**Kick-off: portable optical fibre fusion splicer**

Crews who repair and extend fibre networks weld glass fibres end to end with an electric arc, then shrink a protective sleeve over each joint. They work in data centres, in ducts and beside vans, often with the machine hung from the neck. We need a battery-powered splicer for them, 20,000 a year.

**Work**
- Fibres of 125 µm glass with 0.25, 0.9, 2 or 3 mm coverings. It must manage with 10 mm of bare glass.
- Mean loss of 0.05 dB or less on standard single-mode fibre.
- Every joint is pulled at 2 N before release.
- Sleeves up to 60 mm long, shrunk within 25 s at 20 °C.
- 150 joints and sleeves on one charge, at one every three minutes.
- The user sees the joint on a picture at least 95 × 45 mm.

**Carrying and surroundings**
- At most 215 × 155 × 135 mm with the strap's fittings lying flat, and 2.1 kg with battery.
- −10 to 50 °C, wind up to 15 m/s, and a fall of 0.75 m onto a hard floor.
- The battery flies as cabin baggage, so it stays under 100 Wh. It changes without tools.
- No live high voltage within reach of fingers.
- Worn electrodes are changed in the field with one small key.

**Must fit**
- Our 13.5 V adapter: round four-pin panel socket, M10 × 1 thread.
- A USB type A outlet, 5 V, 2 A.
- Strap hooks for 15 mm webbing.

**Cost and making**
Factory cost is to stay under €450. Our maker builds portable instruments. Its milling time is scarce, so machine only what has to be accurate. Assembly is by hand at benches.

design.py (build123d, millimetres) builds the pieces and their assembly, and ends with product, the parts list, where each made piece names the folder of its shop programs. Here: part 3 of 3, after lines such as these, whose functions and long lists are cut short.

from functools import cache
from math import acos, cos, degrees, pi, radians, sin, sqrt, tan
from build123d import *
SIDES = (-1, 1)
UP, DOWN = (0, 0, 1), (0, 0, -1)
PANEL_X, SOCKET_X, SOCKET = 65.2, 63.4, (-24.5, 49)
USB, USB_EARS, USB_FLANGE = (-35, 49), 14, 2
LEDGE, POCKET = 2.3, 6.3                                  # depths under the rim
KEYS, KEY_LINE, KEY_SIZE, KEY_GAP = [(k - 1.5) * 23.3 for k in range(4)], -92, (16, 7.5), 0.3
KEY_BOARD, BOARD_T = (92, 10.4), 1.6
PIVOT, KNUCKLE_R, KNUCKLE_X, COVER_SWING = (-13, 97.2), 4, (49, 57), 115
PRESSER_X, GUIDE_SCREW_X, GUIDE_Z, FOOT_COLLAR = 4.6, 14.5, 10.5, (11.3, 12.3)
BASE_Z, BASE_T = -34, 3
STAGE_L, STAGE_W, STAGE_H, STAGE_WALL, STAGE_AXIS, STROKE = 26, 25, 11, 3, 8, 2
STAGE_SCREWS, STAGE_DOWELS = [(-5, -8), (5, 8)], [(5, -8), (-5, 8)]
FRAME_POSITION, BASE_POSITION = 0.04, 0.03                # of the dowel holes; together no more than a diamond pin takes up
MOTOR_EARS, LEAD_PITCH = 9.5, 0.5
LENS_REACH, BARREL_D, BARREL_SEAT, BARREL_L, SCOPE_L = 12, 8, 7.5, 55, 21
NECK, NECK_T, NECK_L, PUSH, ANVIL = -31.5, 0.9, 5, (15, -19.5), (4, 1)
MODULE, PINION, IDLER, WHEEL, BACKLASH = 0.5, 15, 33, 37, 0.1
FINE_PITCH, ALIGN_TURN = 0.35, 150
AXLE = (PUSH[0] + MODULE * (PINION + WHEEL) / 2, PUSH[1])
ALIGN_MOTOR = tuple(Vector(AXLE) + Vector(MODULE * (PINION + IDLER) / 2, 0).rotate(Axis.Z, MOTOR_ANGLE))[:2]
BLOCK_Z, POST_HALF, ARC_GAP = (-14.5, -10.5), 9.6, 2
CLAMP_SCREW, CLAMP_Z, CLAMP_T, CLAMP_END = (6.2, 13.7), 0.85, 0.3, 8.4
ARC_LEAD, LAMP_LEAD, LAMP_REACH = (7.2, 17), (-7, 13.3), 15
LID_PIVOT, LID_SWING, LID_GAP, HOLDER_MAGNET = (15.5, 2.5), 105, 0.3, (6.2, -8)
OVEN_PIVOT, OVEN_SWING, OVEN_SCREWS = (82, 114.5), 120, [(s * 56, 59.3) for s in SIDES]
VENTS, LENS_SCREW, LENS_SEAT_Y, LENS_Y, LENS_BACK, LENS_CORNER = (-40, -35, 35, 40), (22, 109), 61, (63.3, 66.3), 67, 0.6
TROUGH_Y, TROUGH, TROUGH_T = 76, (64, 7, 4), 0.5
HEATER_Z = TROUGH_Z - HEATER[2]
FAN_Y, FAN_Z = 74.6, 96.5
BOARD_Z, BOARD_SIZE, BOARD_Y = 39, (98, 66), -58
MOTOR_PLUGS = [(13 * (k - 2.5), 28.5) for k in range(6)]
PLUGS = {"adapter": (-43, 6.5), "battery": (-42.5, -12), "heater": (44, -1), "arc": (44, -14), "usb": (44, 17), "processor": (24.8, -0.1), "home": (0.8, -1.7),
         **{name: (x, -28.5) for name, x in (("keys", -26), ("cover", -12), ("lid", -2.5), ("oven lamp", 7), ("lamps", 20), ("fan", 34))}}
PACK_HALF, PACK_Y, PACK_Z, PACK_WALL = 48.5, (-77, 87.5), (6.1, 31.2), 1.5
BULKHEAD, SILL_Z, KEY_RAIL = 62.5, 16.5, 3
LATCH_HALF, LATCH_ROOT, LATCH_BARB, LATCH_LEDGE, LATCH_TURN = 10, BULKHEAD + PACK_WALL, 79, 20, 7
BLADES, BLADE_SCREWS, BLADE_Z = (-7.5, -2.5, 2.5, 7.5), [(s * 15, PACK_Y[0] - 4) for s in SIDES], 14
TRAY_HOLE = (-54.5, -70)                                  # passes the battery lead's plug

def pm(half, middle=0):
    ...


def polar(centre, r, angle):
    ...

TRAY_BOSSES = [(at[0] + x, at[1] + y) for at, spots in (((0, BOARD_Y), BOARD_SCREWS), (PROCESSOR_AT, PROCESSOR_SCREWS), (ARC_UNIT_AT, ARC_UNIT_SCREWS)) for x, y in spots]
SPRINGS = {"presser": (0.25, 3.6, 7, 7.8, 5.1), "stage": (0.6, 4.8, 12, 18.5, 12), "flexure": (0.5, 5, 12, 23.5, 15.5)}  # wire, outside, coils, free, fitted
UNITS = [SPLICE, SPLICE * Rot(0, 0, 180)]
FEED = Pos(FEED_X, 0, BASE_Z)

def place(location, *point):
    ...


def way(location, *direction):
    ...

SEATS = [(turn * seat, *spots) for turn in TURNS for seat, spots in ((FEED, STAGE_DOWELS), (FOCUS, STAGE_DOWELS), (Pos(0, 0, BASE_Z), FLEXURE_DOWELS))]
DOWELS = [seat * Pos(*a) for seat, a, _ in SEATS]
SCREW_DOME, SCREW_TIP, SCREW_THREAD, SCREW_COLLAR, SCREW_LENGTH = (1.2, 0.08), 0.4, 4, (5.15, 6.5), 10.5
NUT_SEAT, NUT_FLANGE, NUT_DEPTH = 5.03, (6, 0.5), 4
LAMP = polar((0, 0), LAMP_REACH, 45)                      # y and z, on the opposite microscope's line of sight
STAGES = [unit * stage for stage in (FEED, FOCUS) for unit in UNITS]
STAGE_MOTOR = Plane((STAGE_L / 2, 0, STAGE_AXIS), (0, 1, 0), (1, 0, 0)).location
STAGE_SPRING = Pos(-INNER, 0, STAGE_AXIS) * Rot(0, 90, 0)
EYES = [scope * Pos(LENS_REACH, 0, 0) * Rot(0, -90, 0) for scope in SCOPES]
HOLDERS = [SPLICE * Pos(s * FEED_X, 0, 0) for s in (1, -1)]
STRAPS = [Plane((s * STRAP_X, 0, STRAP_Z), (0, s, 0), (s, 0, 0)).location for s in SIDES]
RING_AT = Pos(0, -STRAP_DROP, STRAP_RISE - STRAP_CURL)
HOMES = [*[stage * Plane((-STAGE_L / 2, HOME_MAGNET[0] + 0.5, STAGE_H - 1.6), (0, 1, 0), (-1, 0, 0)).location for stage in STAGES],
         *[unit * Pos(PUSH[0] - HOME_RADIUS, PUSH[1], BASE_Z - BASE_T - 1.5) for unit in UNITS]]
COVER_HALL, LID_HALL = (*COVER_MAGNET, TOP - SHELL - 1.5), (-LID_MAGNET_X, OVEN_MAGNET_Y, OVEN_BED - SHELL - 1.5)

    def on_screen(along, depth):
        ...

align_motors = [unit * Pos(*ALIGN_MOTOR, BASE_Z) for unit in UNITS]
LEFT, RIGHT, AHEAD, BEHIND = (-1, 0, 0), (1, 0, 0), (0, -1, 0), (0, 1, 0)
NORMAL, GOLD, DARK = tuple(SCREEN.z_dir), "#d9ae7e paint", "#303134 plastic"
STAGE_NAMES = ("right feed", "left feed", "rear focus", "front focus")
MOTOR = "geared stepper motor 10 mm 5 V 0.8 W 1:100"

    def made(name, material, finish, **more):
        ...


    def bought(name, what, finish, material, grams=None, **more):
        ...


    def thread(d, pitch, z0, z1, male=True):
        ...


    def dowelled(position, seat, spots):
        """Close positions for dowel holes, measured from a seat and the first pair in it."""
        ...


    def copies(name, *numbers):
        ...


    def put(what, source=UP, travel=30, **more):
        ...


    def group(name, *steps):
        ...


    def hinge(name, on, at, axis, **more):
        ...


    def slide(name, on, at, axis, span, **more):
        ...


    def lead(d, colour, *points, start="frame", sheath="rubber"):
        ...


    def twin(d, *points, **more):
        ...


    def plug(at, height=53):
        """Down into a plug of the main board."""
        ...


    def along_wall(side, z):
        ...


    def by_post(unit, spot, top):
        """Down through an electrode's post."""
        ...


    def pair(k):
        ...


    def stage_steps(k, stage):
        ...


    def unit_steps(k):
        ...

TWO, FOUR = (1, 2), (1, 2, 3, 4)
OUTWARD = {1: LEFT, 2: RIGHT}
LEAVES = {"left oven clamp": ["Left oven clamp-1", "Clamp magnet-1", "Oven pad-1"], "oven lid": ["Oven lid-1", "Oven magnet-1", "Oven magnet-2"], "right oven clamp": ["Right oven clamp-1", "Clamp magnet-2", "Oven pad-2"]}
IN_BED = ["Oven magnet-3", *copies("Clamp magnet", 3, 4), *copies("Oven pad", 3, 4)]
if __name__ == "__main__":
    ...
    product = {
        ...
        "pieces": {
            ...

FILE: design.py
            **made("Alignment screw", "stainless steel 303", "stainless steel", threads=[thread(3, FINE_PITCH, -SCREW_TIP, -SCREW_THREAD)]),
            **made("Alignment nut", "brass C360", "brass", threads=[thread(3, FINE_PITCH, NUT_FLANGE[1], -NUT_DEPTH, False)]),
            **made("Flexure", "PBT-GF30", "black plastic"),
            **made("Flexure spring", "spring steel", "steel"),
            **made("Microscope holder", "aluminium 6063-T6", "black anodised aluminium"),
            **made("Microscope barrel", "aluminium 6061-T6", "black anodised aluminium"),
            **made("Electrode block", "PBT-GF30 V0", "black plastic"),
            **made("Electrode clamp", "phosphor bronze", "nickel", flexible=True),
            **made("Electrode cap", "PC V0", "black plastic"),

            **made("Deck plate", "PC-ABS V0", DARK),
            **made("Holder bed", "zinc", "black paint"),
            **made("Holder lid", "zinc", "black paint"),
            **made("Holder groove", "PPS-GF40", "black plastic"),
            **made("Holder pad", "rubber NBR", "black rubber"),
            **made("Oven housing", "PPS-GF40", DARK),
            **made("Oven lid", "PPS-GF40", DARK),
            **made("Left oven clamp", "PPS-GF40", DARK),
            **made("Right oven clamp", "PPS-GF40", DARK),
            **made("Oven pad", "foam", "black rubber"),     # silicone sponge
            **made("Oven lens", "PC", "#d8dade plastic"),
            **made("Heater trough", "aluminium 5052-H32", "aluminium"),
            **made("Heater clip", "stainless spring steel 301", "stainless steel", flexible=True),
            **made("Main board", "FR4", "green"),
            **made("Battery case", "PC-ABS V0", DARK),
            **made("Battery lid", "PC-ABS V0", DARK),
            **{name: {"bought": size, "finish": "blackened steel" if name in ("Bumper screw", "Skirt screw") else "stainless steel"} if size[:3] in ("ISO", "DIN", "TAP") else {"bought": size} for size, names in {
                "ISO4762 M2x3": ["Electrode screw"], "ISO4762 M2x4": ["Motor screw"], "ISO4762 M2x6": ["Stage screw"], "ISO4762 M2x8": ["Flexure screw", "Microscope screw", "Block screw"],
                "ISO4762 M2x10": ["Fan screw"], "ISO4762 M2x25": ["Holder screw"], "ISO4762 M3x6": ["Bracket screw", "Deck screw"],
                "ISO4762 M3x8": ["Base screw", "Oven screw"], "ISO4762 M3x12": ["Case screw"], "ISO7380 M3x16": ["Pivot screw"],
                "ISO7380 M3x6": ["Bumper screw", "Post screw", "Strap screw", "Socket screw"], "ISO4026 M2x3": ["Set screw"], "ISO10511 M3": ["Lock nut"],
                "TAPPING 2.2x6.5": ["Skirt screw", "Guide screw", "Clip screw", "Lens screw", "Board screw", "Connector screw"], "TAPPING 2.2x4.5": ["End screw"],
                "ISO2338 3x26": ["Guide bar"], "ISO2338 2x18": ["Holder pin"], "ISO2338 2.5x6": ["Dowel"], "INSERT M2x3": ["Electrode insert"],
                "MAGNET 6x2": ["Magnet", "Holder magnet"], "MAGNET 3x1": ["Home magnet"], "FOOT 18x4": ["Foot"]}.items() for name in names},
            **bought("Diamond pin", "ground diamond locating pin 2.5 m6 x 6", "stainless steel", "stainless steel"),
            **bought("Oven pin", "knurled hinge pin 2 x 16", "stainless steel", "stainless steel"),
            **bought("Oven magnet", "samarium-cobalt magnet 3 x 1, good to 300 C", "nickel", "samarium-cobalt"),
            **bought("Clamp magnet", "samarium-cobalt magnet 8 x 3 x 2, good to 300 C", "nickel", "samarium-cobalt"),
            **bought("Tab washer", "tab washer 3.2 x 7 x 0.4", "stainless steel", "stainless steel"),
            **bought("Anvil", "hardened and lapped steel disc 4 x 1", "steel", "stainless steel 420"),
            **bought("Plunger", "spring plunger M3 x 7, acetal ball, 6 N, thread lock", "stainless steel", "stainless steel", 0.25, threads=[thread(3, 0.5, 0.6, 7.3)]),
            **bought("Wave washer", "wave spring washer 3.2 x 7, 40 N/mm, free height 1", "steel", "spring steel"),
            **bought("Stage motor", MOTOR + " with M3 lead screw", "steel", "steel", 7),
            **bought("Lead screw", MOTOR + " with M3 lead screw", "steel", "stainless steel", 1, threads=[thread(3, LEAD_PITCH, -1.2, -13)]),
            **bought("Alignment motor", MOTOR + " with D shaft", "steel", "steel", 7),
            **bought("Alignment motor shaft", MOTOR + " with D shaft", "steel", "stainless steel", 0.3),
            **bought("Gear axle", "shoulder screw M2, shoulder 3 x 7, thread lock", "steel", "stainless steel", 0.8, threads=[thread(2, 0.4, 0, 3.8)]),
            **bought("V-groove", "zirconia V-groove for 125 um fibre", "#2a55c8 plastic", "ceramic", 0.8),
            **bought("Electrode", "tungsten splicer electrode 2 x 18", "steel", "tungsten"),
            **bought("Objective", "microscope objective lens 6 x 6, f 11.5", "clear", "glass", 0.4),
            **bought("Camera", "CMOS camera module 3.3 V 0.2 W", "black plastic", "plastic", 1),
            # Red is the microscopes' backlight; white lights the grooves from above while the cover is open
            **bought("Backlight LED", "LED strip, red and white, 5 V 20 mA", "red", "plastic", 0.2),
            **bought("Oven lamp", "red LED strip 5 V 20 mA", "red", "plastic", 0.3),
            **bought("Hall switch", "Hall switch with leads 3.3 V, on at 12 mT, off at 9 mT", "black plastic", "plastic", 0.2),
            **bought("Home switch", "Hall switch with leads 3.3 V, on at 8 mT, off at 6 mT", "black plastic", "plastic", 0.2),
            **bought("Display", "TFT display 113.6 x 60.5 x 4, 1 W", "#5a5c60 plastic", "glass", 60),
            **bought("Heater", "thick-film ceramic heater 70 x 5 x 0.6, 12 V 24 W, with thermistor and thermal fuse", "white plastic", "ceramic", 0.9),
            **bought("Fan", "fan 20 x 6 5 V 0.4 W 1.5 CFM", "black plastic", "plastic", 3),
            **bought("Processor module", "quad-core processor module with Bluetooth 5 V 3 W", "green", "FR4", 22),
            **bought("Arc module", "potted high-voltage arc module 12 V 10 W, constant current from 8 to 15 V, with set-point input and monitor output", "black plastic", "epoxy", 30),
            **bought("Cell pack", "Li-ion pack 3S3P 18650 11.1 V 7.8 Ah with protection board and thermistor", "blue plastic", "cells", 430),
            **bought("Battery connector", "battery blade connector 4 pole 7 A", "black plastic", "PBT", 3),
            **bought("Charging socket", "panel socket 4 pin M10 13.5 V 5 A", "black plastic", "PBT", 5, threads=[thread(10, 1, 0, -12)]),
            **bought("USB socket", "flanged panel socket USB A 5 V 2 A", "black plastic", "PBT", 4),
        },
        "bodies": {
            "frame": ["Body-1"],
            "cover": ["Wind cover-1", "Badge-1", "Buffer strip-1", *copies("Magnet", *TWO), "Presser guide-1", *copies("Wind seal", 3, 4), *copies("Guide screw", *TWO), *copies("Presser spring", *TWO)],
            **{f"presser {k}": [f"Presser foot-{k}"] for k in TWO},
            **{STAGE_NAMES[k - 1]: [f"Carriage-{k}", f"Holder bed-{k}", f"Holder groove-{k}", f"Holder pin-{k}", f"Holder magnet-{2 * k - 1}", f"Home magnet-{k}", *copies("Holder screw", *pair(k)), *copies("Plunger", *pair(k))] for k in TWO},
            **{STAGE_NAMES[k + 1]: [f"Carriage-{k + 2}", f"Home magnet-{k + 2}", *[f"{n}-{k}" for n in ("Microscope holder", "Microscope barrel", "Set screw", "Objective", "Camera")],
                                    *copies("Microscope screw", *pair(k)), *copies("Plunger", *pair(k + 2))] for k in TWO},
            **{f"{name} motor": [f"Lead screw-{k}"] for k, name in enumerate(STAGE_NAMES, 1)},
            **{f"holder lid {k}": [f"Holder lid-{k}", f"Holder pad-{k}", f"Holder magnet-{2 * k}"] for k in TWO},
            **{f"alignment motor {k}": [f"Alignment motor shaft-{k}", f"Motor pinion-{k}"] for k in TWO},
            **{f"idler {k}": [f"Compound gear-{k}"] for k in TWO},
            **{f"alignment {k}": [f"Alignment screw-{k}", f"Output gear-{k}", f"Home magnet-{k + 4}"] for k in TWO},
            **LEAVES,
            **{f"ring {k}": [f"Strap ring-{k}"] for k in TWO},
            "battery": ["Battery case-1", "Battery lid-1", "Cell pack-1"],
        },
        # "weld" is ultrasonic; the charging socket and every screw in metal go in with thread lock
        "joins": [
            *[[a, b, "glue"] for a, b in [
                *[(f"Foot-{k}", "Lower housing-1") for k in FOUR], ("Display-1", "Body-1"), ("Key board-1", "Body-1"), ("Window gasket-1", "Body-1"), ("Window-1", "Window gasket-1"),
                *[(n, "Wind cover-1") for n in ("Badge-1", "Buffer strip-1", "Magnet-1", "Magnet-2", "Wind seal-3", "Wind seal-4")], *[(f"Wind seal-{k}", "Body-1") for k in TWO],
                *[(f"{a}-{k}", f"{b}-{k}") for k in TWO for a, b in (("V-groove", "Flexure"), ("Anvil", "Flexure"), ("Objective", "Microscope barrel"), ("Camera", "Microscope barrel"), ("Holder groove", "Holder bed"), ("Holder pad", "Holder lid"))],
                *[(f"Holder magnet-{n}", f"Holder {part}-{k}") for k in TWO for n, part in zip(pair(k), ("bed", "lid"))], ("Magnet-3", "Deck plate-1"), ("Cell pack-1", "Battery case-1"),
                *[(f"{a}-{k}", f"{b}-{k}") for k in FOUR for a, b in (("Home magnet", "Carriage"), ("Home switch", "Stage frame"))],
                *[glued for k in TWO for glued in ((f"Home magnet-{k + 4}", f"Output gear-{k}"), (f"Home switch-{k + 4}", "Main base-1"))],
                *[(name, "Oven housing-1") for name in IN_BED], *[(name, leaf) for leaf, *names in LEAVES.values() for name in names],
                *[(f"Backlight LED-{k}", "Electrode block-1") for k in TWO], ("Hall switch-1", "Deck plate-1"), ("Hall switch-2", "Oven housing-1"), ("Oven lamp-1", "Oven lens-1")]],
            *[[f"{name}-{n}", "Main base-1", "press"] for name in ("Dowel", "Diamond pin") for n in range(1, len(SEATS) + 1)],
            *[[f"Guide bar-{n}", f"Stage frame-{k}", "press"] for k in FOUR for n in pair(k)],
            *[[f"{a}-{k}", b.format(k), "press"] for k in TWO for a, b in (("Alignment nut", "Main base-1"), ("Electrode insert", "Electrode block-1"), ("Motor pinion", "Alignment motor shaft-{}"), ("Output gear", "Alignment screw-{}"), ("Holder pin", "Holder bed-{}"), ("Oven pin", "Oven housing-1"))],
            *[[f"Electrode cap-{k}", "Deck plate-1", "snap"] for k in TWO],
            ["Battery lid-1", "Battery case-1", "weld"],
        ],
        "joints": [
            hinge("cover", "frame", (0, *PIVOT), RIGHT, range=[0, COVER_SWING], holds_by=["Wave washer-1", "Wind cover-1"]),
            *[slide(f"presser {k}", "cover", place(UNITS[k - 1], PRESSER_X, 0, 8), UP, [-0.8, 1.2]) for k in TWO],
            *[slide(name, "frame", place(stage, 0, 0, STAGE_AXIS), way(stage, *RIGHT), [-STROKE, STROKE]) for name, stage in zip(STAGE_NAMES, STAGES)],
            *[hinge(f"{name} motor", "frame", place(stage, 0, 0, STAGE_AXIS), way(stage, *RIGHT), range=pm(360 * STROKE / LEAD_PITCH)) for name, stage in zip(STAGE_NAMES, STAGES)],
            # Magnets hold the cover, the holder lids and the oven's leaves shut; open, lids and leaves lean past upright on their stops
            *[hinge(f"holder lid {k}", STAGE_NAMES[k - 1], place(HOLDERS[k - 1], 0, *LID_PIVOT), LEFT, range=[0, LID_SWING], after={"cover": COVER_SWING}) for k in TWO],
            *[hinge(f"alignment motor {k}", "frame", place(UNITS[k - 1], *ALIGN_MOTOR, BASE_Z), UP, range=pm(ALIGN_TURN * IDLER * WHEEL / PINION ** 2)) for k in TWO],
            *[hinge(f"idler {k}", "frame", place(UNITS[k - 1], *AXLE, BASE_Z), UP) for k in TWO],
            *[{**hinge(f"alignment {k}", "frame", place(UNITS[k - 1], *PUSH, BASE_Z), UP, range=pm(ALIGN_TURN), pitch=FINE_PITCH), "type": "screw"} for k in TWO],
            *[hinge(name, "frame", (0, *OVEN_PIVOT), LEFT, range=[0, OVEN_SWING], holds_by="hand") for name in LEAVES],
            *[hinge(f"ring {k}", "frame", place(STRAPS[k - 1] * RING_AT, 0, 0, 0), way(STRAPS[k - 1], *LEFT), slack=True) for k in TWO],
            slide("battery", "frame", (0, 20, 18), BEHIND, [0, 170], comes_out=True, after={"latch": LATCH_TURN}),
        ],
        "limbs": [
            *[{"name": f"flexure {k}", "of": f"Flexure-{k}", "box": [[0, NECK, BASE_Z], [25, 5, -2]], "at": place(UNITS[k - 1], PUSH[0], NECK, NECK), "axis": way(UNITS[k - 1], *RIGHT), "range": [-0.75, 0.75], "with": [f"V-groove-{k}", f"Anvil-{k}"]} for k in TWO],
            *[{"name": f"key {k}", "of": "Keypad-1", "box": [[x - 8.4, -4.2, 1], [x + 8.4, 4.2, 7]], "at": place(on_screen(KEY_LINE, LEDGE), x, 4.2, -0.35), "axis": RIGHT, "range": [0, 9]} for k, x in enumerate(KEYS, 1)],
            {"name": "latch", "of": "Battery lid-1", "box": [[-LATCH_HALF - 0.5, LATCH_ROOT, SILL_Z], [LATCH_HALF + 0.5, 100, 36]], "at": (0, LATCH_ROOT, PACK_Z[1] + PACK_WALL / 2), "axis": LEFT, "range": [0, LATCH_TURN]},
        ],
        "stops": [
            {"joint": "cover", "at": 0, "between": ["Wind cover-1", "Body-1"]},
            {"joint": "cover", "at": COVER_SWING, "between": ["Wind cover-1", "Hinge bracket-1"]},
            *[{"joint": name, "at": s * STROKE, "between": [f"Carriage-{k}", f"Stage frame-{k}"]} for k, name in enumerate(STAGE_NAMES, 1) for s in SIDES],
            *[{"joint": f"holder lid {k}", "at": at, "between": [f"Holder {a}-{k}", f"Holder {b}-{k}"]} for k in TWO for at, a, b in ((0, "pad", "groove"), (LID_SWING, "lid", "bed"))],
            *[{"joint": name, "at": at, "between": [leaf, "Oven housing-1"]} for name, (leaf, *_) in LEAVES.items() for at in (0, OVEN_SWING)],
            {"joint": "battery", "at": 0, "between": ["Battery case-1", "Lower housing-1"]},
        ],
        "couples": [
            *[{"follows": name, "drive": f"{name} motor", "ratio": -LEAD_PITCH / 360, "between": [f"Carriage-{k}", f"Lead screw-{k}"]} for k, name in enumerate(STAGE_NAMES, 1)],
            *[{"follows": f"idler {k}", "drive": f"alignment motor {k}", "ratio": -PINION / IDLER, "between": [f"Compound gear-{k}", f"Motor pinion-{k}"]} for k in TWO],
            *[{"follows": f"alignment {k}", "drive": f"idler {k}", "ratio": -PINION / WHEEL, "between": [f"Output gear-{k}", f"Compound gear-{k}"]} for k in TWO],
        ],
        "followers": [
            *[{"joint": f"flexure {k}", "between": [f"Anvil-{k}", f"Alignment screw-{k}"], "toward": -1} for k in TWO],
            *[{"joint": f"presser {k}", "between": [f"Presser foot-{k}", f"V-groove-{k}"], "toward": -1} for k in TWO],
        ],
        "springs": [
            *[{"copy": f"Stage spring-{k}", "from": ["frame", place(stage * STAGE_SPRING, 0, 0, 0)], "to": [name, place(stage * STAGE_SPRING, 0, 0, SPRINGS["stage"][4])]} for k, (name, stage) in enumerate(zip(STAGE_NAMES, STAGES), 1)],
            *[{"copy": f"Presser spring-{k}", "from": [f"presser {k}", place(unit, PRESSER_X, 0, FOOT_COLLAR[1])], "to": ["cover", place(unit, PRESSER_X, 0, FOOT_COLLAR[1] + SPRINGS["presser"][4])]} for k, unit in enumerate(UNITS, 1)],
            *[{"copy": f"Flexure spring-{k}", "from": [f"flexure {k}", place(unit, *PUSH, NECK + 1.5)], "to": ["frame", place(unit, *PUSH, BLOCK_Z[0])]} for k, unit in enumerate(UNITS, 1)],
        ],
        "cables": [
            *[lead(1.6, "grey", place(STAGES[k] * STAGE_MOTOR, 0, 0, 17), (s * 59, 28, 68), (s * 58, 26, 57), (s * 50, -8, 57), *plug(MOTOR_PLUGS[n])) for k, s, n in ((0, 1, 5), (1, -1, 0))],
            lead(1.6, "grey", place(STAGES[2] * STAGE_MOTOR, -5, 0, 14), (36, 54, 76), (42, 58, 56), (45, 10, 51), (25, -20, 55), *plug(MOTOR_PLUGS[3])),
            lead(1.6, "grey", place(STAGES[3] * STAGE_MOTOR, -5, 0, 14), (-36, 2, 76), (-38, -6, 60), (-34, -27, 57), *plug(MOTOR_PLUGS[2], 56)),
            lead(1.6, "grey", place(align_motors[0], 0, -5, 14), (36, -14, 74), (30, -23, 59), *plug(MOTOR_PLUGS[4])),
            lead(1.6, "grey", place(align_motors[1], 0, -5, 14), (-40, 70, 72), *along_wall(-1, 55), *plug(MOTOR_PLUGS[1])),
            *[lead(1.4, "white", place(unit, 4.2, ARC_LEAD[1], CLAMP_Z + CLAMP_T), *by_post(unit, ARC_LEAD, 2.5), place(unit, 5, 20, -29), place(unit, 0, 25, -36), place(unit, -1, 25, -46), end)
              for unit, end in zip(UNITS, ((-18, 46, 48), (-18, 22, 48)))],
            *[lead(0.8, colour, place(unit, LAMP_LEAD[0] + s, *polar(LAMP, 1.2, 45)), *by_post(unit, (LAMP_LEAD[0] + s / 2, LAMP_LEAD[1]), 10.6), *[(x + s / 2, y, z + s / 2) for x, y, z in run],
                   *plug((PLUGS["lamps"][0] + s - 1, PLUGS["lamps"][1]), 56 + s))
              for unit, run in zip(UNITS, (((-7, 56, 81), (-10, 78, 70), *along_wall(-1, 53)), ((7, 0, 81), (10, -22, 70)))) for s, colour in zip(SIDES, ("red", "black"))],
            *twin(1.4, (-17, TROUGH_Y, HEATER_Z), (-21, TROUGH_Y, 99), (-22, TROUGH_Y, 86), (0, 80, 74), (40, 78, 60), *along_wall(1, 54), *plug("heater"), sheath="silicone rubber"),
            *twin(0.8, (-10, FAN_Y - 3, FAN_Z + 4), (-19, FAN_Y - 3, 98), (-20, FAN_Y - 3, 86), (0, 80, 71), (40, 78, 57), *along_wall(1, 51), *plug("fan", 56)),
            *twin(0.8, (-12, 65, LENS_SCREW[1] - 4), (-26, 70, 99), (-31, 72, 86), (-42, 76, 66), *along_wall(-1, 51.5), *plug("oven lamp", 56)),
            *[lead(1.2, "grey", place(HOMES[k], 0, 0, 1.5), *[place(unit, *p) for p in ((11, 14, -30), (20, 15, -32), (44, 14.5, -32), (49, 9, -32), (58, 7, -33), (58, 3, -41))], (s * 51, -12, 59), *plug("home", 57))
              for k, (s, unit) in enumerate(zip((1, -1), UNITS))],
            lead(1.2, "grey", place(HOMES[2], 0, 0, 1.5), (38, 81, 50), *along_wall(1, 49), *plug("home", 57)),
            lead(1.2, "grey", place(HOMES[3], 0, 0, 1.5), (-26, -30, 54), *plug("home", 57)),
            lead(1.2, "grey", place(HOMES[4], 0, -1.5, 0.7), (9, -4, 60), (11, -22, 57), *plug("home", 57)),
            lead(1.2, "grey", place(HOMES[5], 0, -1.5, 0.7), (-9, 60, 60), (-14, 74, 57), *along_wall(-1, 48.5), *plug("home", 57)),
            lead(1.2, "grey", LID_HALL, (-38, 71, 100), (-36, 74, 86), (-45, 77, 66), *along_wall(-1, 50), *plug("lid")),
            lead(1.2, "grey", COVER_HALL, (46, 37, 84), (59, 35, 79), (58, 32, 57), (52, -10, 58), *plug("cover", 56)),
            lead(1.5, "orange", place(EYES[0], 0, 0, -BARREL_L - 3.5), (0, 79, 42), (0, 50, 41), (8, 33, BOARD_Z + BOARD_T), start=STAGE_NAMES[2]),
            lead(1.5, "orange", place(EYES[1], 0, 0, -BARREL_L - 3.5), (0, -22, 43), (2, -12, 43), (8, -5, BOARD_Z + BOARD_T), start=STAGE_NAMES[3]),
            lead(1.5, "orange", place(on_screen(-40, POCKET), 18, 0, 0), (18, -31, 64), (20, -14, 50), (24, -5, BOARD_Z + BOARD_T)),
            *twin(1.4, (38, -5, BOARD_Z + BOARD_T), (39, -16, 50), (36, -36, 56), *plug("processor")),
            lead(2, "grey", place(on_screen(KEY_LINE, POCKET), 0, 0, 0), (0, -82, 58), *plug("keys")),
            *twin(1.4, (-42, 20, 47), (-43, -20, 47), (-38, -38, 55), (0, -62, 55), *plug("arc")),
            *twin(1.8, (12 - SOCKET_X, *SOCKET), (-46, -30, 51), *plug("adapter", 55)),
            *twin(1.4, (SOCKET_X - 15, *USB), (46, -37, 52), *plug("usb")),
            *twin(1.8, (0, PACK_Y[0] - 7, BLADE_Z + 7), (-15, -89, 21), (-46, -86, 22), (*TRAY_HOLE, 27), (*TRAY_HOLE, 46), *plug("battery", 55)),
        ],
        "order": [
            *[step for k, stage in enumerate(STAGES, 1) for step in stage_steps(k, stage)],
            group("block", put("Electrode block-1"), put([*copies("Electrode insert", *TWO), *copies("Backlight LED", *TWO)])),
            group("mechanism", put("Main base-1"), *[put([f"Dowel-{n}", f"Diamond pin-{n}"], way(dowel, *UP)) for n, dowel in enumerate(DOWELS, 1)], *unit_steps(1), *unit_steps(2), put(copies("V-groove", *TWO)),
                  put("@block"), put(copies("Block screw", *TWO)), *[{"put": [f"Electrode-{k}"], "path": [(0, 0, 3), way(unit, 0, 50, 0)]} for k, unit in enumerate(UNITS, 1)],
                  put(copies("Electrode clamp", *TWO)), put(copies("Electrode screw", *TWO))),
            group("deck", put("Deck plate-1"), put(["Hall switch-1", "Magnet-3"], DOWN)),
            *[group(f"lid {k}", put(f"Holder lid-{k}"), put([f"Holder pad-{k}", f"Holder magnet-{2 * k}"], DOWN)) for k in TWO],
            *[group(f"holder {k}", put(f"Holder bed-{k}"), put([f"Holder groove-{k}", f"Holder magnet-{2 * k - 1}"]), put(f"@lid {k}"), put(f"Holder pin-{k}", RIGHT, 20)) for k in TWO],
            *[group(name, put(leaf), put(names, DOWN)) for name, (leaf, *names) in LEAVES.items()],
            group("oven", put("Oven housing-1"), put(["Oven lens-1", "Hall switch-2"], DOWN), put(copies("Lens screw", *TWO), AHEAD), put("Oven lamp-1", DOWN), put(IN_BED),
                  put("Heater trough-1", DOWN), put("Heater-1", DOWN), put(copies("Heater clip", *TWO), DOWN), put(copies("Clip screw", *TWO), DOWN), *[put(copies("End screw", *pair(k)), OUTWARD[k]) for k in TWO],
                  *[put("@" + name) for name in LEAVES], *[put(f"Oven pin-{k}", OUTWARD[k]) for k in TWO]),
            group("presser", put("Presser guide-1"), put(copies("Presser foot", *TWO)), put(copies("Presser spring", *TWO))),
            group("cover", put("Wind cover-1"), put(["Badge-1", "Buffer strip-1"]), put([*copies("Magnet", *TWO), *copies("Wind seal", 3, 4)], DOWN), put("@presser", DOWN), put(copies("Guide screw", *TWO), DOWN),
                  *[step for k in TWO for step in (put(f"Pivot screw-{k}", OUTWARD[3 - k], 20), put(f"Wave washer-{k}", OUTWARD[k]), put(f"Hinge bracket-{k}", OUTWARD[k]), put(f"Lock nut-{k}", OUTWARD[k]))]),

            group("electronics", put("Tray-1"), put(["Main board-1", "Processor module-1", "Arc module-1"]), put(copies("Board screw", *range(1, len(TRAY_BOSSES) + 1)))),
            group("bottom", put("Lower housing-1"), put("Battery connector-1"), put(copies("Connector screw", *TWO))),
            group("battery", put("Battery case-1"), put("Cell pack-1"), put("Battery lid-1")),
            *[group(f"strap {k}", put(f"Strap bracket-{k}"), {"put": [f"Strap ring-{k}"], "in_place": "opened"}) for k in TWO],
            put("Body-1"), put("Charging socket-1", LEFT), put("USB socket-1", RIGHT), put(copies("Socket screw", *TWO), RIGHT), put("@mechanism", DOWN, 80), put(copies("Base screw", *FOUR), DOWN, 45),
            put("@deck"), put(copies("Deck screw", *FOUR)), put(copies("Electrode cap", *TWO)), put("@holder 1"), put("@holder 2"), put(copies("Holder screw", *FOUR), UP, 35),
            put(["Display-1", "Key board-1"], NORMAL), put("Keypad-1", NORMAL), put("Window gasket-1", NORMAL), put("Window-1", NORMAL),
            put(["Fan-1", *copies("Wind seal", *TWO)]), put(copies("Fan screw", *TWO)), put("@oven"), put(copies("Oven screw", *TWO)),
            put("@electronics", DOWN), put("@bottom", DOWN), put(copies("Case screw", *FOUR), DOWN, 40),
            put("@cover", UP, 40), *[put(f"{name}-{k}", OUTWARD[k]) for k in TWO for name in ("Tab washer", "Bracket screw")],
            put("Front bumper-1", AHEAD, 40), put(["Bumper screw-3", *copies("Skirt screw", 3, 4)], AHEAD),
            *[step for k, side in enumerate(("Left", "Right"), 1) for step in (
                put(f"{side} bumper-1", OUTWARD[k]), put([*copies("Post screw", *pair(k)), f"Bumper screw-{k}", f"Skirt screw-{k}"], OUTWARD[k]),
                put(f"@strap {k}", OUTWARD[k]), put(copies("Strap screw", *pair(k)), OUTWARD[k]))],
            put(copies("Foot", *FOUR), DOWN), put("@battery", BEHIND, 175),
        ],
        "show": [
            {"move": {"cover": COVER_SWING}, "seconds": 1},
            {"move": {"holder lid 1": LID_SWING, "holder lid 2": LID_SWING}, "seconds": 0.6},
            {"move": {"holder lid 1": 0, "holder lid 2": 0}, "seconds": 0.6},
            {"move": {"right feed motor": 1300, "left feed motor": 1300, "rear focus motor": 500, "front focus motor": -500, "alignment motor 1": 600, "alignment motor 2": -600}, "seconds": 1.2},
            {"move": {"cover": 0}, "seconds": 0.8},
            {"move": {"key 2": 6}, "seconds": 0.2},
            {"move": {"key 2": 0}, "seconds": 0.2},
            {"light": True, "seconds": 0.6},
            {"move": {name: OVEN_SWING for name in LEAVES}, "seconds": 0.7},
            {"move": {name: 0 for name in LEAVES}, "seconds": 0.7},
        ],
        "tolerances": {
            "Stage frame": dowelled(FRAME_POSITION, (0, 0, 0), [(x, y, STAGE_WALL / 2) for x, y in STAGE_DOWELS]),
            "Main base": dowelled(BASE_POSITION, place(FEED, 0, 0, 0), [place(seat, *spot, -BASE_T / 2) for seat, *spots in SEATS for spot in spots]),
        },
        "spec": {
            # 40 W is splicing and heating; the USB outlet or charging takes the adapter to 60 W
            "size": [139, 191, 119], "grams": 1850, "mates": [["USB socket-1", "USB A"]], "volts": 13.5, "watts": 40, "hot": {"Heater-1": 200}, "celsius": [-10, 50],
            "swap": {"pull": BEHIND, "grip": "Battery case-1", "release": "latch", "tools": False},
            "work": [{"drive": f"{name} motor", "by": "motor", "out": name, "travel": 2 * STROKE, "newtons": 2.25, "rated": 40} for name in STAGE_NAMES[:2]],
        },
    }
